**Background**

Police bomb disposal teams need a small tracked robot with an arm, a gripper and a mast camera. It goes ahead of the operator under vehicles, along corridors and up to suspect packages, and it moves or opens them by radio control. The interior ministry buys by public tender for many teams, whose own workshops do the repairs. About 150 robots are needed a year.

**Goals**

- Pick up a 2.3 kg object from the ground close in front, and raise it for carrying.
- Hold 0.5 kg at 350 mm ahead of the vehicle, on level ground, without tipping.
- Grip objects up to 80 mm across.
- Drive at 5 km/h on the level, and climb a 30 degree slope with the arm stowed.
- Give day and night views ahead, behind and from a raised camera. The raised view is at least 260 mm above the ground, covers the full circle and looks 40 degrees down.
- Work for 2 hours on one charge.

**Constraints**

- Stowed size at most 480 mm long, 390 mm wide and 350 mm high, antennas included.
- Mass at most 8.5 kg, ready for use.
- Ground clearance at least 40 mm.
- Protection to IP54.
- 14.4 V supply, to suit the teams' chargers.
- Stowed, it survives a 10 g knock taken flat on the running gear.
- If the radio link is lost, the vehicle stops and the arm keeps its load up.
- The arm comes off as one unit with hand tools, so that the vehicle can scout without it. The vehicle stays sealed when the arm is off.
- Workshops can change tracks, wheels, gripper and camera mast without opening the hull.

**Design reasoning**

**What the brief asks in newtons**

I size for the full 8.5 kg.

- *Slope:* 83 N × sin 30° plus about 7 N of rolling drag is 49 N, or 1.5 N m at each drive wheel.
- *Arm:* 2.3 kg at 507 mm from the shoulder gives 11.4 N m. The arm's own weight adds about 3, so the shoulder needs about 14.5 N m.
- *Knock:* 834 N over four wheels is 208 N each.

**Layout**

1. **A flat hull between two wide tracks.** The tracks are 76 mm wide and 272 mm apart at their middles. The hull's underside is 45 mm up and its deck 91 mm up, which leaves height for the arm and mast.

2. **Drive motors on a diagonal.** Each is 85 mm long, and the hull is 146 mm wide inside, so two cannot stand in line. A hull wide enough for that would make the robot at least 372 mm wide before any room for leads. One motor drives the left track at the rear, the other the right track at the front.

3. **A short upper arm and a long forearm.** The links are 106 and 229 mm. Stowed, the elbow ends about level with the tracks' front and the forearm lies back over the hull. Two equal links would reach as far, but at the same 26 degree rise their elbow would stand about 57 mm ahead of the tracks, where it meets obstacles first.

4. **A turret under the arm.** Aiming by turning the hull would save one axis. But tracks skid as they turn, which is too coarse for aiming a gripper at a suspect package. The hull also bears more load when the arm is swung aside than straight ahead.

**Keeping the tracks on and the wheels up**

5. **Tracks as open strips.** The axles are fixed, with no tensioner, so a closed belt would have to go on together with both its wheels, or be stretched over them. Each moulded TPU strip is wound on and joined by four screws through its lapped ends. It has 44 rows of openings, two rows of guide horns and a cleat on every second bar.

6. **Stub axles in two 6800 bearings.** The wheel's middle is 30.5 mm outside the outer bearing, whose share of the knock is 208 × 45.5 / 15 = 630 N, against static ratings of about 590 to 840 N, depending on the make, so the bearings are ordered with 840 N. At the 9.6 mm circlip groove the stainless axle bears 208 × 28 / 87 = 67 MPa.

**Holding a load without power**

7. **One worm gearbox, used twice.** Turret and shoulder each have the same housing, single-start worm and 25-tooth bronze wheel. The lead angle is 4.8 degrees. Greased friction of 0.14 corresponds to 8 degrees, so at that value the load cannot drive it back, and no brake is fitted. Below about 0.08, which good grease and shaking can bring, the worm no longer locks by itself. The motor's gearhead still resists then, but how much must be measured.

8. **A slip clutch in each worm wheel.** The wheel sits on an 8 degree cone under a 3000 N disc spring. At a friction of 0.11 and a mean radius of 9 mm it slips near 22 N m, above the working load, and spares the teeth.

9. **A bevel drive at the elbow.** The worm gearbox measures 52 × 54 × 47 mm and would not fit a 38 mm elbow barrel. A braked 26 mm gearmotor lies in the forearm tube instead and drives a 12:30 bevel pair. A tolerance ring slips at 16 to 20 N m.

**What each axis needs and has**

| Axis | Needs | Has, rated |
|---|---|---|
| Track | 1.5 N m on the 30° slope | 2 N m |
| Turret | 3.9 N m, 15 N m of arm moment on a 15° side slope | 5 N m |
| Shoulder | 14.5 N m | 15 N m, 19 peak |
| Elbow | 11 N m | 12 N m, 15 peak |
| Wrist | 0.9 N m, 2.3 kg held 40 mm off axis | 1.1 N m |
| Pan, tilt | under 0.1 N m | 0.4, 0.2 N m |

At 15 N m the shoulder's worm needs 960 N × 7.5 mm × 0.235 = 1.7 N m, and its motor gives 2.2. The turret's two output bearings stand 30 mm apart, so the arm's tilting moment of 15 N m loads each with 500 N. The 30 × 1.5 mm upper tube bears only 14.5 N m / 912 mm³ = 16 MPa. The 32 mm forearm tube takes its size from the motor inside.

**Gripping**

10. **Two pivoted fingers on one screw.** An M6 screw pulls a bronze nut with 630 N. Through levers of 11.5 and 85 mm that is about 40 N at each tip. With rubber at a friction of 0.8 the pads hold 64 N against the payload's 23 N. The screw locks itself. The tips open to 95 mm.

**Keeping water out and leads whole**

11. **Seals.** Lip seals guard the axles and the turret, shoulder and elbow joints. Silicone gaskets close the hull and cameras; foam closes the arm base. The tilting camera has an O-ring at each pivot, since plain pivots would let splashes into it and its motor; the two ask some 0.03 N m. The tilt shaft ends in a blind bore, and the camera's lead is set in silicone where it enters. Silicone also seals the rims of the tilt motor's cover and of the cap on the other cheek, which have no gaskets. The arm's four mounting threads in the lid are blind, so no water comes in through them when the arm is off.

12. **Leads inside the joints.** Turret and shoulder shafts have 9 mm bores. At wrist and pan the lead coils round the spindle and winds and unwinds over the range, so no slip ring is needed. Gripper, wrist, elbow motor, yoke and mast each unplug.

13. **Power.** A 14.4 V, 6 Ah pack holds 86 Wh, or 43 W for two hours. When the link is lost, switches cut tracks and arm, and the drive motors are shorted so that they brake.

**Making 150 a year**

- *Milled 6061:* tub, lid, arm base tray, gearbox housings, barrels and gripper. The numbers don't repay casting tools. Pockets get corner radii that a cutter can reach.
- *Turned:* axles and housings; shafts and spindles in 7075 where loads concentrate.
- *Powder-printed PA12:* end housings, side pods, base cover, motor can and yoke. Their curves and lead ways need no tools.
- *Moulded:* 300 TPU tracks and 600 PA6 wheels. The wheel has 0.7 degrees of draft and cored teeth.
- *Cut flat:* plates from sheet, the ballast from 20 mm stainless plate, the forearm's rest from rubber, gaskets from silicone and foam.
- *Bought:* motors, worm wheels, bevel gears, bearings, seals, cameras, radio and battery.

**Assembly and service**

1. Fit motors, axle housings and axles to the tub, then battery, board and radio.
2. Screw on the end housings and pods, plug in the lid's leads, close the lid and screw the ballast on it.
3. Slide on the wheels, clip them, and wind and splice the tracks.
4. Build the arm. Glue the forearm's rest on the empty shoulder housing, press the arm's shaft into the housing, then add wheel, worm and motor.
5. Set the shoulder's clutch and fit the mast. Join the turret to its gearbox, set that clutch and close the arm base.
6. Set the arm on two dowels, fit four M4 screws and one plug. The turret is swung aside to reach one screw.

Tracks, wheels, gripper and mast come off from outside.

**Check against the brief**

The brakes that both drive motors and the wrist need, named under the lost link, are not yet in the model that follows, and must be in it before its release.

- *2.3 kg:* to be tested. Without ballast the hull would tip at about 2.4 kg close in, and at only about 2.0 kg with the load raised straight ahead. A 0.68 kg steel plate on the deck's tail has its centre 234 mm behind the front axles. Close in the load is 220 mm ahead of them, so the plate carries 0.68 × 234 / 220 = 0.7 kg more; raised it is about 265 mm ahead, which gives 0.6 kg more. The hull should then tip at about 3.1 and 2.6 kg.
- *0.5 kg at 350 mm:* the load point reaches 394 mm ahead; estimated tipping load 1.0 kg, of which the ballast gives 0.3. To be tested.
- *Grip 80 mm:* the tips open to 95 mm, so the object fits between them. At 80 mm they splay by 10 to 15 degrees each and hold a flat-sided object by its edges; to be tested.
- *5 km/h:* met, 5.4 km/h at rated torque.
- *30° slope:* torque met; hold on the ground to be tested.
- *Views:* met. Lens at 295 mm, or about 284 mm when it looks 45° down; full circle; hull cameras front and rear.
- *2 hours:* to be tested; holds if the average stays under 43 W.
- *Stowed size:* met, about 426 × 348 × 312 mm. The wrist's brake adds to the length, which has 54 mm to spare.
- *Mass:* budget 7.3 kg, but the sum by assemblies is nearer 8.2 kg. That leaves about 0.3 kg for three brakes not yet chosen, or four if the shoulder needs one, so staying under 8.5 isn't shown. Their weight must be added in, and if the sum goes over, the milled tub and tray must be thinned; to be weighed.
- *Clearance:* met, 44 mm under the nose.
- *IP54:* to be tested, with the tilting camera's two pivots.
- *14.4 V:* met, by four lithium-ion cells in series at 3.6 V.
- *10 g knock:* to be tested. When it lands flat the axles hold on paper, with 67 MPa on a yield of at least 190 (the groove's notch matters little to ductile steel in a rare knock), and so do the outer bearings, with 630 N on a rating of 840 N. Landing on one track would overload them. Even in a flat landing, forearm and gripper, 1.05 kg with their centre about 200 mm from the elbow, would ask some 20 N m of that joint alone, and its tolerance ring could slip and let the forearm drop. So the stowed forearm lies on a rubber rest on the shoulder's gearbox. About 100 mm from the elbow, it takes some 200 N, and leaves the shoulder about 10 N m to hold.
- *Lost link:* the elbow's brake holds, and so does the shoulder's worm at a friction of 0.14. With less, it must be tried under full load on a shaking hull; if it creeps, the shoulder's motor needs a brake too. The tracks have no holding brake, so **on a slope the robot can creep: missed there**. The wrist has none either, and an off-centre load may roll. Both drive motors and the wrist's need spring-applied brakes. The rear drive motor's takes the place of the radio, which must move forward; the wrist's, with 4 mm free behind it, lengthens the forearm, so the arm's loads must be worked out again.
- *Arm removal and sealed hull:* met, with four screws and a plug. The plug leaves the deck socket open, so a cap like the charging socket's is parked in a thread in the ballast, and is screwed on the socket when the arm comes off.
- *Workshop changes:* met. Four splice screws free a track, a clip each wheel once its track is off, one screw and a plug the gripper, and a lever, a screw and a plug the mast.

design.py (build123d, millimetres) builds the pieces and their assembly, and ends with product, the parts list, where each made piece names the folder of its shop programs. Its other words: bodies: what moves as one, the first standing still; joins: how the copies of a body hold; joints: a tree, each at 0 in the pose drawn; stops: copies that meet at the end of a range; loops: pins that close a linkage; couples: gears, screws, belts and cables; cables: drawn only; order: each copy with the way it comes from, and how far; show: about six seconds of the product at work; along: threaded on before the wire is fixed; yearly: how many are made in a year; spec: the ratings, loads, sizes and flows of such a product; drives: what moves each axis; tools: tool points with their payload; tolerances: datums, sizes and fits that matter, by piece. Part 1 of 4:

FILE: design.py
"""Small tracked bomb disposal robot with turret, arm, gripper and mast camera. +x is the rear, -y the left side."""
import math
from functools import cache

from build123d import *


SEAT_6801, SEAT_6802, SEAT_6804, SEAT_HK1010, JOURNAL_707 = 20.99, 23.99, 31.99, 13.97, 7.006  # M7, R6 and m5 seats of bearings
SEAT_19, SEAT_21 = 19.01, 21.01  # H6, for outer rings that slide in
TURRET_JOURNAL, SHOULDER_JOURNAL = 19.99, 20.01  # g6 and k5, in the 6804 bearings
DOWEL_GRIP, PEG_HOLE = 0.02, 3.05  # a dowel's interference; the plain hole in which a set screw's tail stands as a peg

# Running gear
AXLE_X, AXLE_Z = 114, 68
TRACK_Y, TRACK_W, TRACK_T = 136, 76, 2.8
TRACK_ROWS, FIRST_ROW, SPLICE_ROW = 44, 2.4, 31
WRAP_R, WRAP_ANGLE, LIFT_R, ARCH_R = 62.4, 35, 88, 2000  # the track's middle: on the wheel, leaving it, and the slack upper run
OPENING, OPENING_R, OPENING_STEP = 13, 3, 22
HORN_H, CLEAT_H = 13, AXLE_Z - WRAP_R - TRACK_T / 2
SPLICE_YS, SPLICE_PAD, SPLICE_LAP, SPLICE_GAP = (-33, -11, 11, 33), 1.5, 9, 0.05
WHEEL_TEETH, WHEEL_R, TOOTH_R = 20, 61, 64.5
HUB_W, HUB_R, RIM_W, SPOKE, SPOKE_PAIRS = 26, 41, 9, 2.5, 10
WHEEL_DRAFT = 0.7
AXLE_HEX, AXLE_SHOULDER, AXLE_END, CLIP_Z = 8, 43, 75.5, 72  # along the axle, from the hull's side
AXLE_BEARINGS, AXLE_SEAL, NOSE_Z, FLANGE_D, HOUSING_PCD = (8, 23), 30, 34, 38, 30
AXLE_PILOT, KEY_W, SPACER_L, SPACER_GROOVE = 18, 3, 10, 13.6

# Hull: z counts from the axles
TUB_X, TUB_Y, TUB_BOTTOM, TUB_TOP, TUB_EDGE = 138, 80, -23, 20.5, 4
END_WALL, SIDE_WALL, FLOOR_Z, POST_Z, ROOM_R = 6, 7, -20.5, -14, 4.2
GASKET_T, GASKET_GAP, FOAM_T, FOAM_GAP, WASHER_T = 1, 0.8, 1.5, 1, 0.8  # free and squeezed
LID_T, LID_BOSS, PAYLOAD_BOSS = 2, 6.5, 9.5
LID_Z = TUB_TOP + GASKET_GAP
DECK_Z = AXLE_Z + LID_Z + LID_T
LID_SCREWS = [(x, s * 76.5) for x in (-130, -78, -26, 26, 78, 130) for s in (-1, 1)] + [(s * 135, y) for s in (-1, 1) for y in (-22, 22)]
POD_L, POD_H, POD_OUT, POD_SCREWS = 184, 44, 20, (24, 77)
NOSE_R, BAND_R, BEAD_R, BEAD_YS = 22, 23, 1.2, (20, -20, -40.5)
CORNER_SCREWS, NOSE_FLANGE_T = [(a * 74.5, b * 17) for a in (-1, 1) for b in (-1, 1)], 3
FRONT_SCREWS = [(66, 0), (38, 14), (38, -14), (-47, 14), (-47, -14)]
REAR_SCREWS = [(-62, 0), (8, 13), (8, -14), (58, 14.5)]
END_SCREW_SEAT = 4.2
FRONT_CAMERA, REAR_CAMERA = (-10.2, 0, 4), (13.2, 52, -6)  # seats, from the housing's joint face
LAMP_AT, VENT_AT, SWITCH_AT = (-21.5, -32, 0), (-21, -64, 0), (18, 23, -7)
VENT_SCREWS = [(a * 6.5, b * 12) for a in (-1, 1) for b in (-1, 1)]
HULL_BEZEL, HEAD_BEZEL, BEZEL_T, EMITTER_R = (33, 29, 13.5, 11.5), (38, 34, 15, 13), 3, 11  # width, height, screws across and up
FRONT_WINDOW, REAR_WINDOW, POD_RECESSES = ((-68, 56), (-8, 8)), ((-55, 66), (-10, 8)), ((-82, 18), (30, 71))
DRIVE_PCD, CLAMP_Y, CLAMP_W, CLAMP_REACH, CLAMP_SLIT = 26, 33, 8, 23, 1.5
BATTERY_X, BATTERY, PAD_T, STRAP_T, STRAP_W, STRAP_FOOT = -38, (76, 138, 22), 2, 1.5, 36, 46.5
PAD_GAP = 1.4
MAIN_BOARD_X, MAIN_BOARD, MAIN_BOARD_HOLES, BOARD_T, BOARD_R = 50, (68, 120), (58, 104), 1.6, 2
MAIN_PLUGS = {"battery": (-28, 30), "right motor": (-28, -24), "right encoder": (-27, -11.5), "front": (-28, -40), "left motor": (28, 8), "left encoder": (27, 20.5),
              "button": (27, 27.5), "radio": (26.5, 34.5), "rear camera": (27, 44), "payload": (11, 36), "charger": (11, 48)}
RADIO_X, RADIO_YS = 104, (24, 58)
SOCKETS = [(120, 40), (120, 61)]
BALLAST_X, BALLAST_Y, BALLAST_T, BALLAST_SCREWS, CAP_REST = (92, 148), (-68, 14), 20, [(x, y) for x in (98, 126.5) for y in (-60, 4)], (112, -5)
ANTENNA_X, ANTENNA_Y, ANTENNA_Z, ANTENNA_SPLAY, MOUNT_SCREWS = 50, 76, 25, 4, (14.5, 67)
SPRING_H, ANTENNA_LONG, ANTENNA_SHORT = 34, 122, 93

# Arm base: z counts from the deck
PAYLOAD_SCREWS = [(x, y) for x in (-88, 17) for y in (-56, 56)]
PAYLOAD_DOWELS = [(-60, -46), (0, 46)]
TRAY_X, TRAY_Y, TRAY_FOOT, TRAY_STEP, TRAY_H, TRAY_FLOOR, TRAY_WALL = (-106, 28), (-71, 67), (-96, 62), 7, 29.7, 4.2, 3
STRIP_T, STRIP_Z, STRIP_SCREWS = 1.5, 19, (-63, -22, 20, 60)
BREATHER_X, SIDE_SCREW_X = -19, -94
TIER_H, TIER_Y, COVER_WALL, PAYLOAD_SEAT = 24, (-28, 66), 2.3, 2.5
GROMMET_AT = (40, 10)
HATCH_X, HATCH_Y, HATCH_T, HATCH_OPENING = (-82.5, 11.5), (-67.5, -28.5), 2, ((-76.5, 5.5), (-61.5, -31))
HATCH_SCREWS = [(x, -64.5) for x in (-79.5, -50, -21, 8.5)] + [(x, -33) for x in (-79.5, 8.5)]
SLEEVE = (4.3, 7, PAYLOAD_SEAT + FOAM_GAP)  # steel, under each payload screw
ARM_BOARD_AT, ARM_BOARD, ARM_BOARD_HOLES = (-35.5, -45.5, 12), (88, 43), (76, 26)
ARM_PLUGS = {"loop": (29, -14), "bus": (19.3, -15), "turret": (40.2, 0), "shoulder": (26, 13), "arm": (10.5, 13.5), "mast": (-11, 13.5), "encoder": (-26.5, 13.5)}

# Worm gearbox of turret and shoulder: z along the wheel's axis, x along the worm
WORM_MODULE, WORM_D, WORM_L, WHEEL_Z, WHEEL_W, WHEEL_D, BACKLASH = 1.25, 15, 18, 25, 11, 35, 0.15
WORM_LEAD = math.pi * WORM_MODULE  # 4.8 degrees, so that it locks itself
WORM_Y = (WORM_D + WORM_MODULE * WHEEL_Z) / 2
SPUR_MODULE, SPUR_Z, SPUR_W, SPUR_L, SPUR_X, SPUR_SET, SPUR_BACKLASH = 0.8, 23, 4.5, 9, 19.5, 6.75, 0.08
SPUR_BORE, SPUR_FLAT, SPUR_PILOT, SPUR_MOUTH = 6, 2.52, 5, 6.6  # for 6 mm D shafts, 5.5 over the flat
MOTOR_Y = 7
MOTOR_Z = math.sqrt((SPUR_MODULE * SPUR_Z) ** 2 - (WORM_Y - MOTOR_Y) ** 2)
BOX_X, BOX_Y, BOX_Z = (-23, 29), (-19.5, 34.5), (-21, 26)
CAVITY_D, MAIN_BEARING_Z, END_BEARING_Z, ENCODER_Z, SHAFT_END, SHAFT_BORE = 35.5, -15.5, 15.5, 21.8, 25.2, 9
COVER_D, COVER_Z, COVER_SCREW_Z = 36.5, 14.5, 18
SHIM_T, WORM_BEARING_W = 0.5, 6
WORM_BEARINGS = (BOX_X[0] + SHIM_T, 11)
CONE_D, CONE_ANGLE, CONE_GRIP, CLUTCH_WASHER_T, DISC_SPRING_H, NUT_H = 19.6, 8, 0.025, 1.5, 2.05, 5
BOX_END_SCREWS, BOX_DOWELS = [(-18, -12), (23, -12), (-18, 17), (15, 17)], [(17, -15), (-11, 18.5)]  # x, y
BOX_FEET = [(-11, 15), (4, -12.5), (16, -12.5)]  # x, z
BOX_FRONT_SCREWS = [(4, 3), (-10, 12)]  # y, z
PLATE_SCREWS, PLATE_T = [(4, -8), (29, 17), (-12, 12)], 3  # y, z
RETAINER_W, RETAINER_T, RETAINER_STEP = 22, 3, 13
MOTOR_PCD = 17  # of all 22 mm gearheads

# Turret and arm
TURRET_X, TURRET_Y, TURRET_D, TURRET_T = -58, 12, 74, 4
SHOULDER_X, SHOULDER_Y, SHOULDER_Z = -69, -6, 184
TURRET_TOP = SHOULDER_Z - BOX_Y[1]
TURRET_WHEEL_Z = DECK_Z + TRAY_FLOOR + BOX_Z[1]
GUARD_H, GUARD_END, GUARD_SCREWS, GUARD_RIBS = 11.5, 86, [(-2, 31), (16, 24)], (2, 10, 18, 26, 34)
GUARD_PORTS, GUARD_WALL = {"mast": (8, 33), "arm": (26, 33), "shoulder": (38, 22)}, 2.3
CONNECTOR_D, MICRO_D, CONNECTOR_L, LEAD_HOLE = 6.4, 3.9, 14, 7  # in-line connectors, and the holes that pass them
CAN_D, CAN_L, CAN_BOSS, CAN_ENTRY, CAN_HOLE, END_CAP_D, END_CAP_L = 28, 79, (11, 2.5), 40, 5.2, 24, 41
DUST_PLATE, DUST_PLATE_T, DUST_SCREWS = (43, 38), 1.5, (16, 14.5)
UPPER_Y, UPPER_L, UPPER_RISE, UPPER_D = -44, 106, 26, 30
FORE_Y, FORE_L, FORE_DROOP, FORE_D, TUBE_WALL = -8.5, 229, 4, 32, 1.5
SHOULDER_BARREL_D, SHOULDER_BARREL_Z, SHOULDER_PCD = 32, (-21, 16.5), 27
ELBOW_D, ELBOW_HALF, ELBOW_PCD, CAP_T = 38, 17.5, 32.5, 3
UPPER_NECK, FORE_NECK, SPIGOT_L, GLUE_GAP = 21, 29, 14, 0.25
STUD_Z, STUD_DEPTH = -13, 3.6
TUBE_PIN_X = UPPER_NECK + SPIGOT_L / 2

# Elbow drive: z along the axis from the middle of the forearm, x along the forearm
BEVEL_MODULE, PINION_Z, BEVEL_Z, BEVEL_FACE, BEVEL_SHIFT, BEVEL_HUB = 1, 12, 30, 5.5, 0.4, (-11.3, 4.5)
ELBOW_CAVITY, ELBOW_BEARINGS, ELBOW_BORE, SEAL_HUB, ELBOW_SENSOR_Z = 33, (-16.3, 7), 7, 5, -27
SLIP_RING_Z, SLIP_GROOVE = (-9.5, 2.5), 13.5  # the tolerance ring that is the elbow's slip clutch
ELBOW_LEAD_Z, ELBOW_LEAD_W, ELBOW_O_RING_Z = 13.1, 7, 16.3
NEEDLE_X, NEEDLE_L, PINION_FLATS, ELBOW_PEG_X = (17.5, 27.5), 10, 5, 35
ELBOW_FACE, ELBOW_MOTOR_D, ELBOW_MOTOR_PCD = 41, 26, 20

# Roll cartridge of wrist and camera pan: z counts from the housing's mouth
ROLL_BORE, ROLL_BEARINGS, ROLL_FACE, ROLL_END, ROLL_SET, ROLL_WINDOW = 18, (-9, -24), -44, -36, -33, -27.5
PLUG_D, PLUG_Z, ROLL_O_RING_Z = 23, (1, 10), -1.9
FLANGE_T, SMALL_MOTOR_PCD, SENSOR_FLAT = 5, 12, 5.2
ROLL_COIL_R = 6.8  # of the lead, midway in its travel between spindle and bore
ROLL_SCREW_Z, PLUG_SCREW_Z = ROLL_BEARINGS[0] - SPACER_L / 2, 5.5
WRIST_RANGE, WRIST_STOP_R, WRIST_STOP_W = 150, 13, 3.6
TILT_RANGE, TILT_STOP_R, TILT_STOP_W = (-45, 90), 7.5, 2.5

# Gripper: x counts from its rear face
GRIP_NECK, GRIP_L, GRIP_KEEL, KNUCKLE_W, KNUCKLE_H = 63, 103, 22, 60, 28
JAW_X, JAW_H, PIVOT_X, PIVOT_Y, STEADY_X = 72, 18, 92, 20, 51
GRIP_FACE, THRUST_X, BOSS_X, BOSS_W, GRIP_O_RING_X = 63, 73.5, 83, 21, 80.6
NUT_PIN_Y, NUT_L, NUT_W, TAIL_H = 8.5, 10, 24, 5.8
FINGER_H, FINGER_END, TIP_Y, TIP_X, TIP_T, TIP_H, TOOTH_L = 24, 74, 11, (56, 85), 5, 22, 39
TIP_SCREW_X, TIP_PIN_X, FINGER_PIN_L = 61, 69, 32
GRIP_PAD_T = 1

# Mast and camera
MAST_X, MAST_Y, MAST_FOOT, MAST_TOP, MAST_D, SLEEVE_D, SLEEVE_L = -120, 53, 160, 256, 22, 24, 20
SOCKET_D, SOCKET_H, MAST_SCREW_Z, MAST_FLOOR, BRACKET_T = 30, 18, 4, 7, 6
TILT_Z, YOKE_TOP, CHEEK_R, CHEEK_IN, CHEEK_OUT, CHEEK_COVER_T = 39, 15.3, 10.5, 19.5, (32, 28), 2
CHEEK_SCREWS, CHEEK_CAP_SCREWS = [(s * 8.3, z) for s in (-1, 1) for z in (12, 36)], [(s * 7.7, TILT_Z) for s in (-1, 1)]
COLLAR_D, COLLAR_SCREW_Z = 28, 3.4
TILT_MOTOR_W = 11
TRUNNION_O_RING_Z = -11  # in the middle of the head's bush
HEAD_FRONT, HEAD_BACK, HEAD_EDGE = -12.2, 5, 2

PITCH = {1.6: 0.35, 2: 0.4, 2.5: 0.45, 3: 0.5, 4: 0.7, 5: 0.8, 6: 1, 8: 1.25}  # ISO metric coarse
X, Y, Z = Vector(1, 0, 0), Vector(0, 1, 0), Vector(0, 0, 1)
ABOVE = (Align.CENTER, Align.CENTER, Align.MIN)


# ---- Features that many pieces share

def polar(r, degrees):
    return r * math.cos(math.radians(degrees)), r * math.sin(math.radians(degrees))


def circle_of(pcd, count, start=0):
    return [polar(pcd / 2, start + 360 * k / count) for k in range(count)]


def corners(across, up):
    return [(a * across, b * up) for a in (-1, 1) for b in (-1, 1)]


def outline(points, plane=Plane.XY, radius=0):
    """A closed outline; a point's third number, or else radius, rounds that corner."""
    with BuildSketch(plane) as sketch:
        Polygon(*[p[:2] for p in points], align=None)
        for x, y, r in [(*p, radius)[:3] for p in points]:
            if r:
                fillet(sketch.vertices().sort_by_distance((x, y, 0))[0], r)
    return sketch.sketch


def panel(xs, ys, plane=Plane.XY, radius=0):
    return outline([(xs[0], ys[0]), (xs[1], ys[0]), (xs[1], ys[1]), (xs[0], ys[1])], plane, radius)


def turned(*points):
    """Half the section of a round piece, as (diameter, z) or (diameter, z, chamfer)."""
    plain, section = [Vector(p[0] / 2, p[1]) for p in points], []
    for k, p in enumerate(points):
        beside = (plain[k - 1], plain[(k + 1) % len(plain)])
        section += [plain[k] + (q - plain[k]).normalized() * p[2] for q in beside] if len(p) > 2 else [plain[k]]
    return outline([(p.X, p.Y) for p in section], Plane.XZ)


def drill(spots, along, *steps):
    """Cuts a stepped hole, given as (diameter, depth) from its mouth, into the open piece at each spot."""
    tool = Solid.revolve(turned((0, steps[0][1]), *steps, (0, steps[-1][1])).face(), 360, Axis.Z)
    add([Plane(spot, z_dir=along).location * tool for spot in spots], mode=Mode.SUBTRACT)


def plain(d, depth):
    return (d, 0), (d, depth)


def seat(d, depth, lead=0.5):
    return (d + 2 * lead, 0), (d, lead), (d, depth)


def tapped(d, depth):
    """A blind thread, with its tap drill running on."""
    core = round(d - PITCH[d], 2)
    return (d, 0), (d, depth), (core, depth), (core, depth + 2 * PITCH[d])


def sunk(d, depth):
    """Clearance and countersink for ISO 10642."""
    head, free = 2.24 * d + 0.1, round(1.12 * d, 1)
    return (head, 0), (free, (head - free) / 2), (free, depth)


def counterbored(d, head, floor, depth):
    return (head, 0), (head, floor), (d, floor), (d, depth)


def teeth(module, count, backlash, plane=Plane.XY):
    """Outline of a 20 degree involute gear, with a tooth on +x."""
    pitch_r = module * count / 2
    base, tip, root = pitch_r * math.cos(math.radians(20)), pitch_r + module, pitch_r - 1.25 * module
    radii = (max(base, root), pitch_r, tip)
    half = [tooth_half_angle(module, count, backlash, r) for r in radii]
    with BuildSketch(plane) as sketch:
        with BuildLine():
            for k in range(count):
                a, step = 360 * k / count, 360 / count
                for side in (-1, 1):
                    ThreePointArc(*[polar(r, a + side * h) for r, h in zip(radii, half)])
                    if base > root:
                        Line(polar(root, a + side * half[0]), polar(base, a + side * half[0]))
                ThreePointArc(polar(tip, a - half[2]), polar(tip, a), polar(tip, a + half[2]))
                ThreePointArc(polar(root, a + half[0]), polar(root, a + step / 2), polar(root, a + step - half[0]))
        make_face()
    return sketch.sketch


def stop_groove(r, width, ends, plane):
    """The arc in which a 2 mm stop pin swings between two angles."""
    slack = math.degrees((width - 2) / 2 / r) - 0.2
    with BuildSketch(plane) as groove:
        SlotArc(Edge.make_circle(r, start_angle=ends[0] + slack, end_angle=ends[1] - slack), width)
    return groove.sketch


def gasket(edge, window, screws, hole=3.2, thickness=GASKET_T):
    with BuildPart() as cut:
        with BuildSketch():
            add(edge)
            add(window, mode=Mode.SUBTRACT)
            with Locations(screws):
                Circle(hole / 2, mode=Mode.SUBTRACT)
        extrude(amount=thickness)
    return cut.part


def disc(d, centre=(0, 0)):
    with BuildSketch() as sketch:
        with Locations(centre):
            Circle(d / 2)
    return sketch.sketch


def tooth_half_angle(module, count, backlash, r):
    pressure = math.radians(20)
    roll = math.acos(min(1, module * count / 2 * math.cos(pressure) / r))
    return math.degrees((math.pi * module / 2 - backlash) / (module * count) + math.tan(pressure) - pressure - math.tan(roll) + roll)


# ---- Running gear

def track_arcs():
    """The rear half of the track's middle line, from the bottom of the wheel: (centre x, centre z, radius, from, to)."""
    lift = (AXLE_X - polar(LIFT_R - WRAP_R, WRAP_ANGLE)[0], -polar(LIFT_R - WRAP_R, WRAP_ANGLE)[1])
    meet = math.degrees(math.acos(lift[0] / (ARCH_R - LIFT_R)))
    return [(AXLE_X, 0, WRAP_R, -90, WRAP_ANGLE), (*lift, LIFT_R, WRAP_ANGLE, meet), (0, lift[1] - polar(ARCH_R - LIFT_R, meet)[1], ARCH_R, meet, 90)]


TRACK_L = 2 * (AXLE_X + sum(r * math.radians(b - a) for _, _, r, a, b in track_arcs()))
TRACK_PITCH = TRACK_L / TRACK_ROWS


def on_track(row):
    """The place of a row of openings (half rows are the bars): x along the track, z outward."""
    run = (FIRST_ROW + row * TRACK_PITCH) % TRACK_L
    side, run = (1, run) if run <= TRACK_L / 2 else (-1, TRACK_L - run)
    spot, angle, run = (run, -WRAP_R), -90, run - AXLE_X
    for x, z, r, a, b in track_arcs():
        if run > 0:
            angle = a + math.degrees(run / r)
            spot, run = (x + polar(r, angle)[0], z + polar(r, angle)[1]), run - r * math.radians(b - a)
    out = Vector(side * polar(1, angle)[0], 0, polar(1, angle)[1])
    return Plane((side * spot[0], 0, spot[1]), x_dir=Y.cross(out), z_dir=out).location


def track_loop(out):
    with BuildSketch(Plane.XZ) as loop:
        with BuildLine():
            Line((-AXLE_X, -WRAP_R - out), (AXLE_X, -WRAP_R - out))
            for x, z, r, a, b in track_arcs()[:2]:
                for side in (-1, 1):
                    ThreePointArc(*[(side * (x + dx), z + dz) for dx, dz in (polar(r + out, angle) for angle in (a, (a + b) / 2, b))])
            x, z, r, a, _ = track_arcs()[2]
            CenterArc((x, z), r + out, a, 180 - 2 * a)
        make_face()
    return loop.sketch


def track_horn(side):
    with BuildPart() as horn:
        loft([panel((-t, t), (side * a, side * b), Plane.XY.offset(-z)) for t, a, b, z in ((2.2, 5, 19, 0.8), (2.2, 5, 19, 3), (1.2, 9.5, 12.5, TRACK_T / 2 + HORN_H))], ruled=True)
    return horn.part


def track_cleat():
    edge, top = TRACK_W / 2, TRACK_T / 2 + CLEAT_H
    with BuildPart() as cleat:
        with BuildSketch(Plane.YZ):
            with BuildLine():
                ThreePointArc((-edge, TRACK_T / 2 + 0.6), (0, top), (edge, TRACK_T / 2 + 0.6))
                Polyline((edge, TRACK_T / 2 + 0.6), (edge, 0), (-edge, 0), (-edge, TRACK_T / 2 + 0.6))
            make_face()
        extrude(amount=4, both=True)
        extrude(outline([(-3, 0), (3, 0), (1, top + 0.5), (-1, top + 0.5)], Plane.XZ), amount=edge - 0.5, both=True, mode=Mode.INTERSECT)
    return cleat.part


def make_track():
    """An open strip whose stepped ends lap under the splice screws. Moulded curled as it runs, and peeled off the core"""
    half, step = SPLICE_LAP / 2, SPLICE_PAD / 2
    joint = [(-half, 5), (-half, step), (half, step), (half, -5)]
    horns, cleat = [track_horn(side) for side in (-1, 1)], track_cleat()
    with BuildPart() as opening:
        extrude(panel((-OPENING / 2, OPENING / 2), (-OPENING / 2, OPENING / 2), radius=OPENING_R), amount=3, both=True)
    with BuildPart() as track:
        extrude(track_loop(TRACK_T / 2), amount=TRACK_W / 2, both=True)
        extrude(track_loop(-TRACK_T / 2), amount=TRACK_W / 2, both=True, mode=Mode.SUBTRACT)
        add([on_track(row) * Pos(0, k * OPENING_STEP) * opening.part for row in range(TRACK_ROWS) for k in (-1, 0, 1)], mode=Mode.SUBTRACT)
        add([on_track(row + 0.5) * horn for row in range(TRACK_ROWS) for horn in horns] + [on_track(row + 0.5) * cleat for row in range(0, TRACK_ROWS, 2)])
        with Locations([on_track(SPLICE_ROW) * Pos(0, y, SPLICE_PAD / 2 - 0.2) for y in SPLICE_YS]):
            Box(OPENING, 8, TRACK_T + SPLICE_PAD + 0.4)
            Cylinder(2.1, 8, mode=Mode.SUBTRACT)
        extrude(on_track(SPLICE_ROW) * outline(joint + [(x + SPLICE_GAP, z + SPLICE_GAP) for x, z in reversed(joint)], Plane.XZ), amount=TRACK_W, both=True, mode=Mode.SUBTRACT)
    return track.part


def wheel_windows():
    """The openings between crossing spokes, in three rings."""
    step = 360 / SPOKE_PAIRS
    with BuildSketch() as web:
        for inner, outer in ((8, 19), (21.5, HUB_R - 2.5), (HUB_R, WHEEL_R - 3)):
            add(Face(Wire.make_circle(outer), [Wire.make_circle(inner)]))
        spokes = [(polar(6, a), polar(20.3, a)) for a in range(0, 360, 72)]
        for k in range(SPOKE_PAIRS):
            for side in (-1, 1):
                node = polar(HUB_R - 1.2, step * (k + side / 2))
                spokes += [(polar(20.3, step * k), node), (node, polar(WHEEL_R - 1.5, step * k))]
        for a, b in spokes:
            with Locations(Location(((a[0] + b[0]) / 2, (a[1] + b[1]) / 2), math.degrees(math.atan2(b[1] - a[1], b[0] - a[0])))):
                Rectangle(math.dist(a, b), SPOKE, mode=Mode.SUBTRACT)
        fillet(web.vertices(), 0.8)
    return web.sketch.faces()


def make_sprocket_wheel():
    lean = math.tan(math.radians(WHEEL_DRAFT))
    with BuildPart() as tooth:
        loft([outline([(WHEEL_R - 2, -5 + d), (TOOTH_R - d, -2.5 + d), (TOOTH_R - d, 2.5 - d), (WHEEL_R - 2, 5 - d)], Plane.XY.offset(z)) for z, d in ((0, 0), (RIM_W / 2, 0.2))], ruled=True)
    with BuildPart() as wheel:
        revolve(turned((0, 0), (2 * WHEEL_R, 0), (2 * WHEEL_R - RIM_W * lean, RIM_W / 2), (2 * HUB_R - 0.4, RIM_W / 2), (2 * HUB_R - 0.8, HUB_W / 2), (0, HUB_W / 2)), Axis.Z)
        with PolarLocations(0, WHEEL_TEETH):
            add(tooth.part)
        extrude(wheel_windows(), amount=HUB_W / 2, dir=Z, taper=-WHEEL_DRAFT, mode=Mode.SUBTRACT)
        with BuildSketch() as bore:
            RegularPolygon(AXLE_HEX / 2 + 0.05, 6, major_radius=False)
        extrude(bore.sketch, amount=HUB_W / 2, taper=-WHEEL_DRAFT, mode=Mode.SUBTRACT)
        drill([(0, 0, HUB_W / 2)], -Z, (10.2, 0), (8.2, 1))
        drill([(x, y, RIM_W / 2) for x, y in circle_of(2 * WHEEL_R - 1, WHEEL_TEETH)], -Z, (3.2, 0), (3, RIM_W / 2 - SPOKE / 2))  # each tooth is cored
        mirror(about=Plane.XY)
    return wheel.part


def make_axle():
    groove, hex_end = AXLE_BEARINGS[1] + 5, AXLE_SHOULDER + HUB_W
    with BuildPart() as axle:
        revolve(turned((8, -4.5, 0.3), (14, -4.5, 0.3), (14, AXLE_BEARINGS[0] - 1), (12.4, AXLE_BEARINGS[0] - 1), (12.4, AXLE_BEARINGS[0]), (10.01, AXLE_BEARINGS[0]), (10.01, groove), (9.6, groove), (9.6, groove + 1.1),
                       (9.98, groove + 1.1), (9.98, AXLE_SHOULDER, 0.3), (9.2, AXLE_SHOULDER), (9.2, hex_end, 0.5), (7.9, hex_end), (7.9, AXLE_END, 0.6), (0, AXLE_END), (0, 6.5), (8, 6.5)), Axis.Z)
        with BuildSketch(Plane.XY.offset(AXLE_SHOULDER)):
            Circle(6)
            RegularPolygon(AXLE_HEX / 2, 6, major_radius=False, mode=Mode.SUBTRACT)
        extrude(amount=HUB_W, mode=Mode.SUBTRACT)
        extrude(panel((-KEY_W / 2, KEY_W / 2), (-7, 6.5), Plane.XZ, 1.45), amount=-7, mode=Mode.SUBTRACT)  # takes the motor's key
        drill([(0, 4, CLIP_Z)], -Y, *plain(2, 8))
    return axle.part


def axle_housing(shape):
    with BuildPart() as housing:
        revolve(turned((15, -2), (AXLE_PILOT - 0.03, -2, 0.4), (AXLE_PILOT - 0.03, 0), (FLANGE_D, 0), *shape, (SEAT_19, NOSE_Z, 0.5), (SEAT_19, AXLE_BEARINGS[0]), (15, AXLE_BEARINGS[0])), Axis.Z)
        drill([(x, y, NOSE_Z) for x, y in circle_of(HOUSING_PCD, 4, 45)], -Z, *counterbored(3.4, 6, NOSE_Z - 6, NOSE_Z))
        drill([(0, -FLANGE_D / 2, AXLE_BEARINGS[0] + 5 + SPACER_L / 2)], Y, *plain(3, 11))
    return housing.part


def make_drive_housing():
    return axle_housing([(FLANGE_D, NOSE_Z - 8), (26, NOSE_Z)])


def make_idler_housing():
    return axle_housing([(FLANGE_D, 6), (34, 6), (23, NOSE_Z)])


def make_bearing_spacer():
    """Bears on both outer rings. The housing's radial screw finds its groove at any angle."""
    near, far = SPACER_L / 2 - 1.55, SPACER_L / 2 + 1.55
    with BuildPart() as spacer:
        revolve(turned((15, 0), (18.94, 0, 0.3), (18.94, near), (SPACER_GROOVE, near), (SPACER_GROOVE, far), (18.94, far), (18.94, SPACER_L, 0.3), (15, SPACER_L), (15, SPACER_L - 1), (11, SPACER_L - 1), (11, 1), (15, 1)), Axis.Z)
    return spacer.part


def make_motor_clamp():
    """One screw draws the slit shut and holds the clamp on its post."""
    with BuildPart() as clamp:
        with BuildSketch() as shape:
            Circle(17.5)
            add(panel((0, CLAMP_REACH + 5), (POST_Z, 6)))
            fillet(shape.vertices(), 2.5)
            Circle(15, mode=Mode.SUBTRACT)
            add(panel((0, 30), (-CLAMP_SLIT / 2, CLAMP_SLIT / 2)), mode=Mode.SUBTRACT)
        extrude(amount=CLAMP_W / 2, both=True)
        drill([(CLAMP_REACH, 6, 0)], -Y, *plain(3.4, 20))
    return clamp.part


# ---- Hull

def grid(size, centre=(0, 0)):
    return [(centre[0] + x, centre[1] + y) for x, y in corners(size[0] / 2, size[1] / 2)]


CLAMP_POSTS = [(s * (AXLE_X - CLAMP_REACH), -s * CLAMP_Y) for s in (1, -1)]
STRAP_POSTS = [(BATTERY_X + s * STRAP_FOOT, 0) for s in (-1, 1)]
MAIN_BOARD_POSTS = grid(MAIN_BOARD_HOLES, (MAIN_BOARD_X, 0))
RADIO_POSTS = [(RADIO_X, y) for y in RADIO_YS]
ROOM_X, ROOM_Y = TUB_X - END_WALL, TUB_Y - SIDE_WALL


def make_hull_tub():
    posts = CLAMP_POSTS + STRAP_POSTS + MAIN_BOARD_POSTS + RADIO_POSTS
    with BuildPart() as tub:
        extrude(panel((-TUB_X, TUB_X), (-TUB_Y, TUB_Y), Plane.XY.offset(TUB_BOTTOM), 3), amount=TUB_TOP - TUB_BOTTOM)
        extrude(panel((-TUB_Y, TUB_Y), (TUB_BOTTOM, TUB_TOP + 10), Plane.YZ, TUB_EDGE), amount=TUB_X, both=True, mode=Mode.INTERSECT)
        extrude(panel((-ROOM_X, ROOM_X), (-ROOM_Y, ROOM_Y), Plane.XY.offset(FLOOR_Z), ROOM_R), amount=TUB_TOP - FLOOR_Z, mode=Mode.SUBTRACT)
        for s in (-1, 1):  # the battery's stops
            ramp = [(-30, ROOM_Y + 1), (-30, ROOM_Y), (-20, ROOM_Y, 10), (-10, BATTERY[1] / 2 + 0.2, 10)]
            extrude(outline([(BATTERY_X + e * p[0], s * p[1], *p[2:]) for e in (1, -1) for p in ramp[::e]], Plane.XY.offset(FLOOR_Z)), amount=POST_Z - FLOOR_Z, dir=Z)
        with Locations([(x, y, FLOOR_Z) for x, y in posts]):
            Cylinder(3.5, POST_Z - FLOOR_Z, align=ABOVE)
        drill([(x, y, POST_Z) for x, y in posts], -Z, *tapped(3, 5.8))
        drill([(x, y, TUB_TOP) for x, y in LID_SCREWS], -Z, *tapped(3, 6))
        for s in (-1, 1):
            for xs in POD_RECESSES:
                extrude(panel(xs, (-17, 11.5), Plane.XZ.offset(s * TUB_Y), 9), amount=-5 * s, mode=Mode.SUBTRACT)
            drill([(x, s * TUB_Y, 0) for x in POD_SCREWS], -s * Y, *tapped(3, 4.8))
            drill([(-s * AXLE_X, s * TUB_Y, 0)], -s * Y, *seat(AXLE_PILOT, SIDE_WALL))
            drill([(s * AXLE_X, s * TUB_Y, 0)], -s * Y, *seat(AXLE_PILOT, 5.5))
            drill([(e * AXLE_X + x, s * TUB_Y, z) for e in (-1, 1) for x, z in circle_of(HOUSING_PCD, 4, 45)], -s * Y, *plain(3, SIDE_WALL + 1))
            drill([(-s * AXLE_X + x, s * TUB_Y, z) for x, z in circle_of(DRIVE_PCD, 4)], -s * Y, *counterbored(3.4, 6, 3.5, SIDE_WALL + 1))
        drill([(-TUB_X, y, z) for y, z in FRONT_SCREWS], X, *plain(3, END_WALL))
        drill([(-TUB_X, y, z) for y, z in CORNER_SCREWS], X, *tapped(2.5, 5))
        drill([(TUB_X, y, z) for y, z in REAR_SCREWS], -X, *plain(3, END_WALL))
        for window, x in ((FRONT_WINDOW, -TUB_X), (REAR_WINDOW, ROOM_X)):
            extrude(panel(*window, Plane.YZ.offset(x), 6), amount=END_WALL, mode=Mode.SUBTRACT)
    return tub.part


MOUNT_SPOTS = [(ANTENNA_X + a * MOUNT_SCREWS[0], s * MOUNT_SCREWS[1]) for s in (-1, 1) for a in (-1, 1)]
COAX_HOLES = [(ANTENNA_X, s * MOUNT_SCREWS[1]) for s in (-1, 1)]


def make_hull_lid():
    with BuildPart() as lid:
        extrude(panel((-TUB_X, TUB_X), (-TUB_Y, TUB_Y), radius=3), amount=LID_T)
        with BuildSketch():  # bosses for the threads and dowels
            with Locations(PAYLOAD_DOWELS + MOUNT_SPOTS + BALLAST_SCREWS):
                Circle(4.5)
            add(panel((SOCKETS[0][0] - 11, ROOM_X - 0.5), (SOCKETS[0][1] - 11, ROOM_Y - 0.5), radius=6))
        extrude(amount=-LID_BOSS)
        with BuildSketch():
            with Locations(PAYLOAD_SCREWS):
                Circle(4.5)
        extrude(amount=-PAYLOAD_BOSS)
        drill([(x, y, LID_T) for x, y in LID_SCREWS], -Z, *plain(3.4, LID_T))
        drill([(x, y, LID_T) for x, y in PAYLOAD_SCREWS], -Z, *tapped(4, 8.2))  # blind, so that the hull stays tight without the arm
        drill([(x, y, LID_T) for x, y in PAYLOAD_DOWELS], -Z, *seat(4 - DOWEL_GRIP, 5.5, 0.3), (3.8, 5.5), (3.8, 6.5))
        drill([(x, y, LID_T) for x, y in MOUNT_SPOTS + BALLAST_SCREWS], -Z, *tapped(3, 5.8))
        drill([(x, y, LID_T) for x, y in SOCKETS], -Z, *plain(16, LID_T + LID_BOSS))  # M16 x 1.5 for M12 panel sockets
        drill([(x, y, LID_T) for x, y in COAX_HOLES], -Z, *plain(4.5, LID_T))
    return lid.part


def make_ballast():
    """Keeps the tail down under a raised load. The arm socket's cap is parked in its M12 x 1 thread."""
    with BuildPart() as ballast:
        extrude(panel(BALLAST_X, BALLAST_Y, radius=4), amount=BALLAST_T)
        extrude(panel((TUB_X, BALLAST_X[1] + 1), (BALLAST_Y[0] - 1, BALLAST_Y[1] + 1)), amount=1, mode=Mode.SUBTRACT)  # clears the rear housing
        drill([(x, y, BALLAST_T) for x, y in BALLAST_SCREWS], -Z, *counterbored(3.4, 6.4, BALLAST_T - 5, BALLAST_T))
        drill([(*LID_SCREWS[-2], BALLAST_T)], -Z, *plain(7, BALLAST_T))  # reaches the lid screw below
        drill([(*CAP_REST, BALLAST_T)], -Z, (12, 0), (12, 7), (11, 7), (11, 9))
    return ballast.part


def make_lid_gasket():
    return gasket(panel((-TUB_X, TUB_X), (-TUB_Y, TUB_Y), radius=3), panel((-ROOM_X, ROOM_X), (-ROOM_Y, ROOM_Y), radius=ROOM_R), LID_SCREWS)


def make_front_gasket():
    window = outline([(-70, -9), (58, -9), (58, 9), (16, 9), (16, 16), (-16, 16), (-16, 9), (-70, 9)], radius=2)
    return gasket(panel((-77.5, 77.5), (-20.2, 20.2), radius=3), window, FRONT_SCREWS + CORNER_SCREWS)


def make_rear_gasket():
    return gasket(panel((-74, 71), (-22, 19.5), radius=3), outline([(-56, -10), (13, -10), (13, -18), (67, -18), (67, 8), (-56, 8)], radius=2), REAR_SCREWS)


def camera_seat(at, out):
    """Pocket, bosses and blind screw holes for a hull camera behind its bezel."""
    add([Plane((0, at[1] + y, at[2] + z), z_dir=out).location * Solid.make_cylinder(3, abs(at[0])) for y, z in corners(*HULL_BEZEL[2:])])
    extrude(panel((at[1] - 13.8, at[1] + 13.8), (at[2] - 11.8, at[2] + 11.8), Plane.YZ, 7), amount=at[0], dir=X, mode=Mode.SUBTRACT)
    drill([(at[0], at[1] + y, at[2] + z) for y, z in corners(*HULL_BEZEL[2:])], -out, *plain(1.7, 7))


def make_front_housing():
    with BuildPart() as housing:
        with BuildSketch():
            with BuildLine():
                Polyline((-NOSE_R, 50), (-NOSE_R, 34), (-BAND_R, 32.5), (-BAND_R, 19), (-NOSE_R, 17.5), (-NOSE_R, -17.5), (-BAND_R, -19), (-BAND_R, -41.5), (-NOSE_R, -43), (-NOSE_R, -72), (-19, -TUB_Y), (0, -TUB_Y), (0, TUB_Y), (-6, TUB_Y))
                Spline((-6, TUB_Y), (-16.5, 69), (-NOSE_R, 50), tangents=((-1, -0.5), (0, -1)))
            make_face()
        revolve(axis=Axis.Y)
        with Locations([Plane.XZ.offset(-y) for y in BEAD_YS]):
            Torus(BAND_R - BEAD_R / 2, BEAD_R)
        Box(60, 200, 60, align=(Align.MAX, Align.CENTER, Align.CENTER), mode=Mode.INTERSECT)
        extrude(panel((0.5 - TUB_Y, TUB_Y - 0.5), (0.5 - NOSE_R, NOSE_R - 0.5), Plane.YZ, 5), amount=-NOSE_FLANGE_T)
        extrude(panel((36, 57), (-7.5, 7.5), Plane.YZ.offset(-12), 2.5), amount=-11)  # pad for the rating plate
        extrude(outline([(-30, -19), (FRONT_CAMERA[0], -11), (FRONT_CAMERA[0], 30), (-30, 30)], Plane.XZ), amount=17, both=True, mode=Mode.SUBTRACT)
        extrude(panel((VENT_AT[1] - 13, VENT_AT[1] + 13), (-15.5, 15.5), Plane.YZ.offset(-6), 7), amount=VENT_AT[0] + 6, dir=X)
        extrude(panel((VENT_AT[1] - 14, VENT_AT[1] + 14), (-16, 16), Plane.YZ.offset(VENT_AT[0])), amount=-3, mode=Mode.SUBTRACT)
        drill([VENT_AT], X, (22.4, 0), (22.4, 0.5), (18, 0.5), (18, 3), (9.9, 3), (9.9, 7.5), (6, 7.5), (6, 21))
        drill([(VENT_AT[0], VENT_AT[1] + y, z) for y, z in VENT_SCREWS], X, *plain(1.7, 7))
        drill([(-BAND_R - 1, *LAMP_AT[1:])], X, (14, 0), (12.2, 2.5), (11.2, 2.5), (11.2, 12.5), (6, 12.5), (6, 24))
        extrude(panel(*FRONT_WINDOW, Plane.YZ, 6), amount=-7, mode=Mode.SUBTRACT)  # way for the leads
        camera_seat(FRONT_CAMERA, -X)
        drill([(-BAND_R - 1, y, z) for y, z in FRONT_SCREWS], X, *counterbored(3.4, 6.6, BAND_R + 1 - END_SCREW_SEAT, BAND_R + 1))
        drill([(-NOSE_R, y, z) for y, z in CORNER_SCREWS], X, *plain(2.9, NOSE_R))
        with BuildSketch(Plane.YZ.offset(-NOSE_FLANGE_T)):  # the heads' recesses are open to the rim
            for y, z in CORNER_SCREWS:
                SlotCenterPoint((y, math.copysign(NOSE_R, z)), (y, z), 5.4)
        extrude(amount=NOSE_FLANGE_T - NOSE_R, mode=Mode.SUBTRACT)
    return housing.part


def make_rear_housing():
    face = SWITCH_AT[0]
    with BuildPart() as housing:
        extrude(outline([(0, TUB_BOTTOM), (face, TUB_BOTTOM, 3), (face, 9, 3), (face - 8, 23, 4), (0, 23)], Plane.XZ), amount=TUB_Y, both=True)
        extrude(outline([(0, -TUB_Y + 2), (6, -TUB_Y + 2), (face + 2, -56), (face + 2, 72), (0, 72)], Plane.XY), amount=30, both=True, mode=Mode.INTERSECT)
        loft([panel((-42 + d, 2 - d), (-20 + d, 0), Plane.YZ.offset(face - d * 0.75), 1.5) for d in (-1, 5)], ruled=True, mode=Mode.SUBTRACT)  # finger recess
        extrude(outline([(-28, -16), (-8, -16), (-11, -4), (-25, -4)], Plane.YZ.offset(face - 4), 1), amount=2, dir=X)
        extrude(panel((-24, 2), (9, 19), Plane.YZ.offset(8), 1.5), amount=8)  # pad for the serial plate
        extrude(panel((REAR_CAMERA[1] - 17, 75), (-25, REAR_CAMERA[2] + 15), Plane.YZ.offset(REAR_CAMERA[0])), amount=8, mode=Mode.SUBTRACT)
        drill([(0, *SWITCH_AT[1:])], X, *counterbored(12.2, 19, face - 3, face))
        extrude(panel(*REAR_WINDOW, Plane.YZ, 6), amount=6, mode=Mode.SUBTRACT)  # way for the leads
        camera_seat(REAR_CAMERA, X)
        drill([(face + 1, y, z) for y, z in REAR_SCREWS], -X, *counterbored(3.4, 6.6, face + 1 - END_SCREW_SEAT, face + 1))
    return housing.part


def pod_body(wall):
    sections = []
    for z, less_l, less_h in ((-wall, 0, 0), (POD_OUT - 7 - wall / 2, 4, 1), (POD_OUT - wall, 24, 20)):
        with BuildSketch(Plane.XY.offset(z)) as section:
            SlotOverall(POD_L - less_l - 2 * wall, POD_H - less_h - 2 * wall)
        sections.append(section.sketch)
    with BuildPart() as body:
        loft(sections, ruled=True)
        fillet([e for e in body.edges() if e.bounding_box().min.Z > 5 and e.bounding_box().size.Z < 0.01], 6 - wall)
    return body.part


def make_side_pod():
    with BuildPart() as pod:
        add(pod_body(0))
        add(pod_body(2.5), mode=Mode.SUBTRACT)
        with Locations([(x, 0) for x in POD_SCREWS]):
            Cylinder(5, POD_OUT - 1.5, align=ABOVE)
        drill([(x, 0, POD_OUT) for x in POD_SCREWS], -Z, *counterbored(3.4, 6.6, POD_OUT - 4, POD_OUT))
    return pod.part


def bezel(width, height, across, up):
    with BuildPart() as plate:
        extrude(panel((-width / 2, width / 2), (-height / 2, height / 2), radius=3), amount=BEZEL_T)
        drill([(0, 0, BEZEL_T)], -Z, *counterbored(14, 16, 1.2, BEZEL_T))
        drill([(x, y, BEZEL_T) for x, y in circle_of(2 * EMITTER_R, 6)], -Z, *seat(3.2, BEZEL_T, 0.6))
        drill([(x, y, BEZEL_T) for x, y in corners(across, up)], -Z, *plain(2.4, BEZEL_T))
    return plate.part


def make_hull_bezel():
    return bezel(*HULL_BEZEL)


def bezel_gasket(width, height, across, up):
    """Between a camera's bezel and its seat"""
    return gasket(panel((-width / 2, width / 2), (-height / 2, height / 2), radius=3), panel((-13.8, 13.8), (-11.8, 11.8), radius=7), corners(across, up), 2.3)


def make_bezel_gasket():
    return bezel_gasket(*HULL_BEZEL)


def make_vent_ring():
    with BuildPart() as ring:
        with BuildSketch() as flat:
            Circle(12.5)
            with Locations(VENT_SCREWS):
                Circle(2.8)
            fillet(flat.vertices(), 1)
            Circle(10.3, mode=Mode.SUBTRACT)
            with Locations(VENT_SCREWS):
                Circle(1.2, mode=Mode.SUBTRACT)
        extrude(amount=1.5)
    return ring.part


def make_antenna_mount():
    """Its origin lies on the deck under the antenna; +y is outward."""
    inward = MOUNT_SCREWS[1] - ANTENNA_Y
    with BuildPart() as mount:
        extrude(panel((-19, 19), (-15, 4), radius=4), amount=5)
        extrude(panel((-7.5, 7.5), (-14, 4), radius=2), amount=13)
        with Locations(ANTENNA_SEAT):
            add(Solid.revolve(turned((0, -19), (20, -19), (20, -5), (17, -4), (17, -2.5), (27, -2), (27, 0, 0.8), (0, 0)).face(), 360, Axis.Z))
            Cylinder(4.1, 30, mode=Mode.SUBTRACT)
        with BuildSketch(Plane(ANTENNA_SEAT).offset(-7)):  # holds the M8 nut while the spring is screwed in
            RegularPolygon(13.3 / 2, 6, major_radius=False)
        extrude(amount=-ANTENNA_Z, mode=Mode.SUBTRACT)
        extrude(panel((-3, 3), (inward - 3, 0)), amount=10, mode=Mode.SUBTRACT)  # way for the coaxial lead
        drill([(a * MOUNT_SCREWS[0], inward, 15) for a in (-1, 1)], -Z, *counterbored(3.4, 6.4, 10, 15))
    return mount.part


ANTENNA_SEAT = Pos(0, 0, ANTENNA_Z) * Rot(-ANTENNA_SPLAY, 0, 0)
STRAP_LEG, STRAP_H = BATTERY[0] / 2 + 0.2, FLOOR_Z + PAD_GAP + BATTERY[2] - POST_Z


def make_battery_strap():
    leg, foot, r = STRAP_LEG, STRAP_FOOT + 4.5, STRAP_T
    half = [(leg, STRAP_H, r), (leg, 0, 2 * r), (foot, 0), (foot, r), (leg + r, r, r), (leg + r, STRAP_H + r, 2 * r)]
    with BuildPart() as strap:
        extrude(outline(half + [(-p[0], *p[1:]) for p in reversed(half)], Plane.XZ), amount=STRAP_W / 2, both=True)
        drill([(s * STRAP_FOOT, 0, 0) for s in (-1, 1)], Z, *plain(3.4, STRAP_T))
    return strap.part


def make_battery_pad():
    with BuildPart() as pad:
        extrude(panel((-BATTERY[0] / 2, BATTERY[0] / 2), (-60, 60), radius=4), amount=PAD_T)
    return pad.part


def circuit_board(size, holes):
    with BuildPart() as board:
        with BuildSketch():
            RectangleRounded(*size, BOARD_R)
            with Locations(grid(holes)):
                Circle(1.6, mode=Mode.SUBTRACT)
        extrude(amount=BOARD_T)
    return board.part


def make_main_board():
    return circuit_board(MAIN_BOARD, MAIN_BOARD_HOLES)


def make_arm_board():
    return circuit_board(ARM_BOARD, ARM_BOARD_HOLES)


# ---- Arm base

ARM_BOARD_POSTS = grid(ARM_BOARD_HOLES, ARM_BOARD_AT)
TRAY_BOX_SCREWS, TRAY_BOX_DOWELS = [[(TURRET_X + x, TURRET_Y - y) for x, y in spots] for spots in (BOX_END_SCREWS, BOX_DOWELS)]


def make_base_tray():
    (x0, x1), (y0, y1), (foot_x, foot_y), w = TRAY_X, TRAY_Y, TRAY_FOOT, TRAY_WALL
    ledge, (post_x, post_y) = TRAY_STEP + w, PAYLOAD_SCREWS[-1]
    front, rear, side = PAYLOAD_SCREWS[0][0] + 4.5, post_x - 4.5, post_y - 4.5
    with BuildPart() as tray:
        extrude(panel((foot_x, x1), (-foot_y, foot_y), radius=4), amount=TRAY_STEP)
        extrude(panel(TRAY_X, TRAY_Y, Plane.XY.offset(TRAY_STEP), 4), amount=TRAY_H - FOAM_GAP - TRAY_STEP)
        room = [(x0 + 5, -side), (front, -side), (front, y0 + w), (rear, y0 + w), (rear, -side), (x1 - w, -side), (x1 - w, side), (rear, side), (rear, y1 - w), (front, y1 - w), (front, side), (x0 + 5, side)]
        extrude(outline(room, Plane.XY.offset(ledge), 3.2), amount=TRAY_H, mode=Mode.SUBTRACT)
        well = [(foot_x + w, -side), (x1 - w, -side), (x1 - w, side), (rear, side), (rear, foot_y - w), (front, foot_y - w), (front, side), (foot_x + w, side)]
        extrude(outline(well, Plane.XY.offset(TRAY_FLOOR), 3.2), amount=ledge, mode=Mode.SUBTRACT)
        with Locations([(x, y, TRAY_FLOOR) for x, y in ARM_BOARD_POSTS]):
            Cylinder(3, ARM_BOARD_AT[2] - TRAY_FLOOR, align=ABOVE)
        drill([(x, y, ARM_BOARD_AT[2]) for x, y in ARM_BOARD_POSTS], -Z, *tapped(3, 5.5))
        extrude(panel((TURRET_X - 6, TURRET_X + 6), (TURRET_Y - 4.5, 55), Plane.XY.offset(1.2), 4), amount=TRAY_FLOOR, mode=Mode.SUBTRACT)  # way for the turret's leads
        drill([(x, y, 0) for x, y in TRAY_BOX_SCREWS], Z, *sunk(3, TRAY_FLOOR))
        drill([(x, y, TRAY_FLOOR) for x, y in TRAY_BOX_DOWELS], -Z, *seat(PEG_HOLE, TRAY_FLOOR, 0.5))
        drill([(x, y, 0) for x, y in PAYLOAD_SCREWS], Z, *plain(4.5, TRAY_H))
        drill([(x, y, 0) for x, y in PAYLOAD_DOWELS], Z, *seat(4.05, TRAY_FLOOR, 0.5))
        drill([(x0, y, STRIP_Z) for y in STRIP_SCREWS], X, *plain(2.5, 5))
        drill([(BREATHER_X, y0, STRIP_Z)], Y, *plain(6, w))
        drill([(SIDE_SCREW_X, y0, STRIP_Z)], Y, *tapped(4, 7))
    return tray.part


def make_front_strip():
    with BuildPart() as strip:
        with BuildSketch():
            add(panel((TRAY_Y[0] + 3, TRAY_Y[1] - 3), (-9, 9), radius=2))
            with Locations([(y, 0) for y in STRIP_SCREWS]):
                Circle(1.45, mode=Mode.SUBTRACT)
        extrude(amount=STRIP_T)
    return strip.part


def tier(inset, z):
    (x0, x1), (y0, y1) = (TRAY_X[0] + inset, TRAY_X[1] - inset), (TIER_Y[0] + inset, TIER_Y[1] - inset)
    return outline([(x0, y0, 7), (x1, y0, 7), (x1, y1, 7), (x0 + 10, y1, 5), (x0, y1 - 10, 5)], Plane.XY.offset(z))

def make_base_cover():
    with BuildPart() as cover:
        extrude(panel((TRAY_X[0] - STRIP_T, TRAY_X[1]), (TRAY_Y[0] - 1, TRAY_Y[1] + 1), radius=4), amount=PAYLOAD_SEAT)
        loft([tier(0.5, 1), tier(2, TIER_H)], ruled=True)
        fillet(cover.edges().group_by(Axis.Z)[-1], 2)
        extrude(panel((-98, HATCH_X[0] - 0.5), (HATCH_Y[0], -20), Plane.XY.offset(1), 3), amount=4.5)  # raised field ahead of the hatch
        loft([tier(TRAY_WALL, -0.1), tier(2 + COVER_WALL, TIER_H - COVER_WALL)], ruled=True, mode=Mode.SUBTRACT)
        with Locations([(x, y, -5) for x, y in HATCH_SCREWS]):
            Cylinder(2.8, 5, align=ABOVE)
        extrude(panel(*HATCH_OPENING, radius=3), amount=5, both=True, mode=Mode.SUBTRACT)
        drill([(x, y, PAYLOAD_SEAT) for x, y in HATCH_SCREWS], -Z, *plain(1.7, PAYLOAD_SEAT + 5))
        with Locations([(x, y) for x, y in PAYLOAD_SCREWS if y > 0]):
            Cylinder(6.5, TIER_H - 1, align=ABOVE)
        drill([(x, y, TIER_H) for x, y in PAYLOAD_SCREWS], -Z, *counterbored(SLEEVE[1] + 0.2, 9.6, TIER_H - PAYLOAD_SEAT, TIER_H))
        x, y = PAYLOAD_SCREWS[0]
        extrude(panel((x, HATCH_X[0]), (y - 3.5, y + 3.5), Plane.XY.offset(PAYLOAD_SEAT)), amount=4, mode=Mode.SUBTRACT)  # this screw's recess is open toward the hatch
        drill([(TURRET_X, TURRET_Y, TIER_H)], -Z, *seat(24, 3))
        drill([(TURRET_X, TURRET_Y, TURRET_WHEEL_Z - BOX_Z[0] - DECK_Z - TRAY_H)], Z, *plain(38.6, FOAM_GAP))  # seat of the turret's gasket
        with Locations(Plane((TRAY_X[1] - 4, *GROMMET_AT), z_dir=X)):
            Cylinder(8.5, 4, align=ABOVE)
        drill([(TRAY_X[1], *GROMMET_AT)], -X, *plain(10, 6))
    return cover.part


def make_hatch():
    """Over the arm board, which is plugged in and changed through it."""
    with BuildPart() as hatch:
        extrude(panel(HATCH_X, HATCH_Y, radius=3), amount=HATCH_T)
        drill([(x, y, 0) for x, y in HATCH_SCREWS], Z, *plain(2.4, HATCH_T))
    return hatch.part


def make_hatch_gasket():
    """Closed-cell foam"""
    return gasket(panel(HATCH_X, HATCH_Y, radius=3), panel(*HATCH_OPENING, radius=3), HATCH_SCREWS, 2.4, FOAM_T)


def make_cover_gasket():
    """Closed-cell foam on the tray's rim"""
    with BuildPart() as frame:
        with BuildSketch():
            add(panel(TRAY_X, TRAY_Y, radius=4))
            add(panel(*[(a + TRAY_WALL, b - TRAY_WALL) for a, b in (TRAY_X, TRAY_Y)], radius=2), mode=Mode.SUBTRACT)
        extrude(amount=FOAM_T)
    return frame.part


def make_turret_gasket():
    """Closed-cell foam between the turret's gearbox and the cover"""
    with BuildPart() as ring:
        revolve(turned((32.6, 0), (38.4, 0), (38.4, FOAM_T), (32.6, FOAM_T)), Axis.Z)
    return ring.part


# ---- Worm gearbox of turret and shoulder

def cone(z, grip=0):
    """The slip clutch's cone. Greased, and under 3000 N of the disc spring, it slips at 22 N m; the arm and its load ask 14."""
    return CONE_D - grip - (2 * z + WHEEL_W) * math.tan(math.radians(CONE_ANGLE)), z


def make_gearbox_housing():
    (x0, x1), (y0, y1), (z0, z1) = BOX_X, BOX_Y, BOX_Z
    channel_x, channel_z = TURRET_X - SHOULDER_X, TURRET_Y - SHOULDER_Y
    main, worm = MAIN_BEARING_Z + 7, WORM_BEARINGS[1] + WORM_BEARING_W - x0
    with BuildPart() as box:
        extrude(outline([(x0, y0, 7), (x1, y0, 4), (x1, y1), (x0, y1)], Plane.XY.offset(z0)), amount=z1 - z0)
        drill([(0, 0, z1)], -Z, *seat(COVER_D, z1 - COVER_Z, 0.3), (CAVITY_D, z1 - COVER_Z), (CAVITY_D, z1 - main - 2), (28, z1 - main - 2), (28, z1 - main))
        drill([(0, 0, z0)], Z, *seat(SEAT_6804, main - z0, 0.3))  # main bearing and lip seal 22 x 32 x 4
        drill([(x0, WORM_Y, 0)], X, *seat(SEAT_19, worm), (15, worm), (15, SPUR_X - x0))
        with BuildSketch(Plane.YZ.offset(SPUR_X - 0.5)):
            SlotCenterPoint(((WORM_Y + MOTOR_Y) / 2, MOTOR_Z / 2), (WORM_Y, 0), SPUR_MODULE * (SPUR_Z + 2) + 0.6)
        extrude(amount=x1 - SPUR_X + 0.5, mode=Mode.SUBTRACT)
        drill([(SPUR_X + SPUR_L - SPUR_SET, y1, 0)], -Y, *plain(3.4, 3))  # reaches the spur gear's set screw
        extrude(panel((channel_x - 5, channel_x + 5), (channel_z - 5, z1 + 6), Plane.XZ.offset(-y1), 4), amount=9, mode=Mode.SUBTRACT)  # way for the leads
        drill([(x, y, z1) for x, y in BOX_END_SCREWS], -Z, *tapped(3, 7))
        drill([(x, y, z1) for x, y in BOX_DOWELS], -Z, *seat(3 - DOWEL_GRIP, 4.5, 0.2), (2.8, 4.5), (2.8, 5.5))
        drill([(x, y, z0) for x, y in corners(*DUST_SCREWS)], Z, *tapped(2, 5.3))
        drill([(x, y1, z) for x, z in BOX_FEET], -Y, *tapped(4, 7.5))
        drill([(x0, y, z) for y, z in BOX_FRONT_SCREWS], X, *plain(4, 11))
        drill([(x0, 0, COVER_SCREW_Z)], X, *sunk(3, 6))
        drill([(x0, WORM_Y, s * RETAINER_STEP) for s in (-1, 1)], X, *tapped(3, 6))
        drill([(x1, y, z) for y, z in PLATE_SCREWS], -X, *tapped(3, 7.5))
    return box.part


def make_dust_plate():
    """Closes round the shoulder's barrel, ahead of the lip seal."""
    with BuildPart() as plate:
        with BuildSketch():
            RectangleRounded(*DUST_PLATE, 6)
            Circle(SHOULDER_BARREL_D / 2 + 0.4, mode=Mode.SUBTRACT)
        extrude(amount=DUST_PLATE_T)
        drill([(x, y, DUST_PLATE_T) for x, y in corners(*DUST_SCREWS)], -Z, *sunk(2, DUST_PLATE_T))
    return plate.part


def make_forearm_rest():
    """A rubber wedge on top of the shoulder's gearbox, 0.1 under the stowed forearm."""
    (run, rise), (along, drop) = polar(UPPER_L, UPPER_RISE), polar(1, FORE_DROOP)
    under = lambda x: rise + BOX_Y[0] - FORE_D / 2 / along - (run + x) * drop / along - 0.1
    with BuildPart() as rest:
        extrude(outline([(-14, 0), (24, 0), (24, under(24)), (-14, under(-14))], Plane.XZ), amount=10, both=True)
    return rest.part
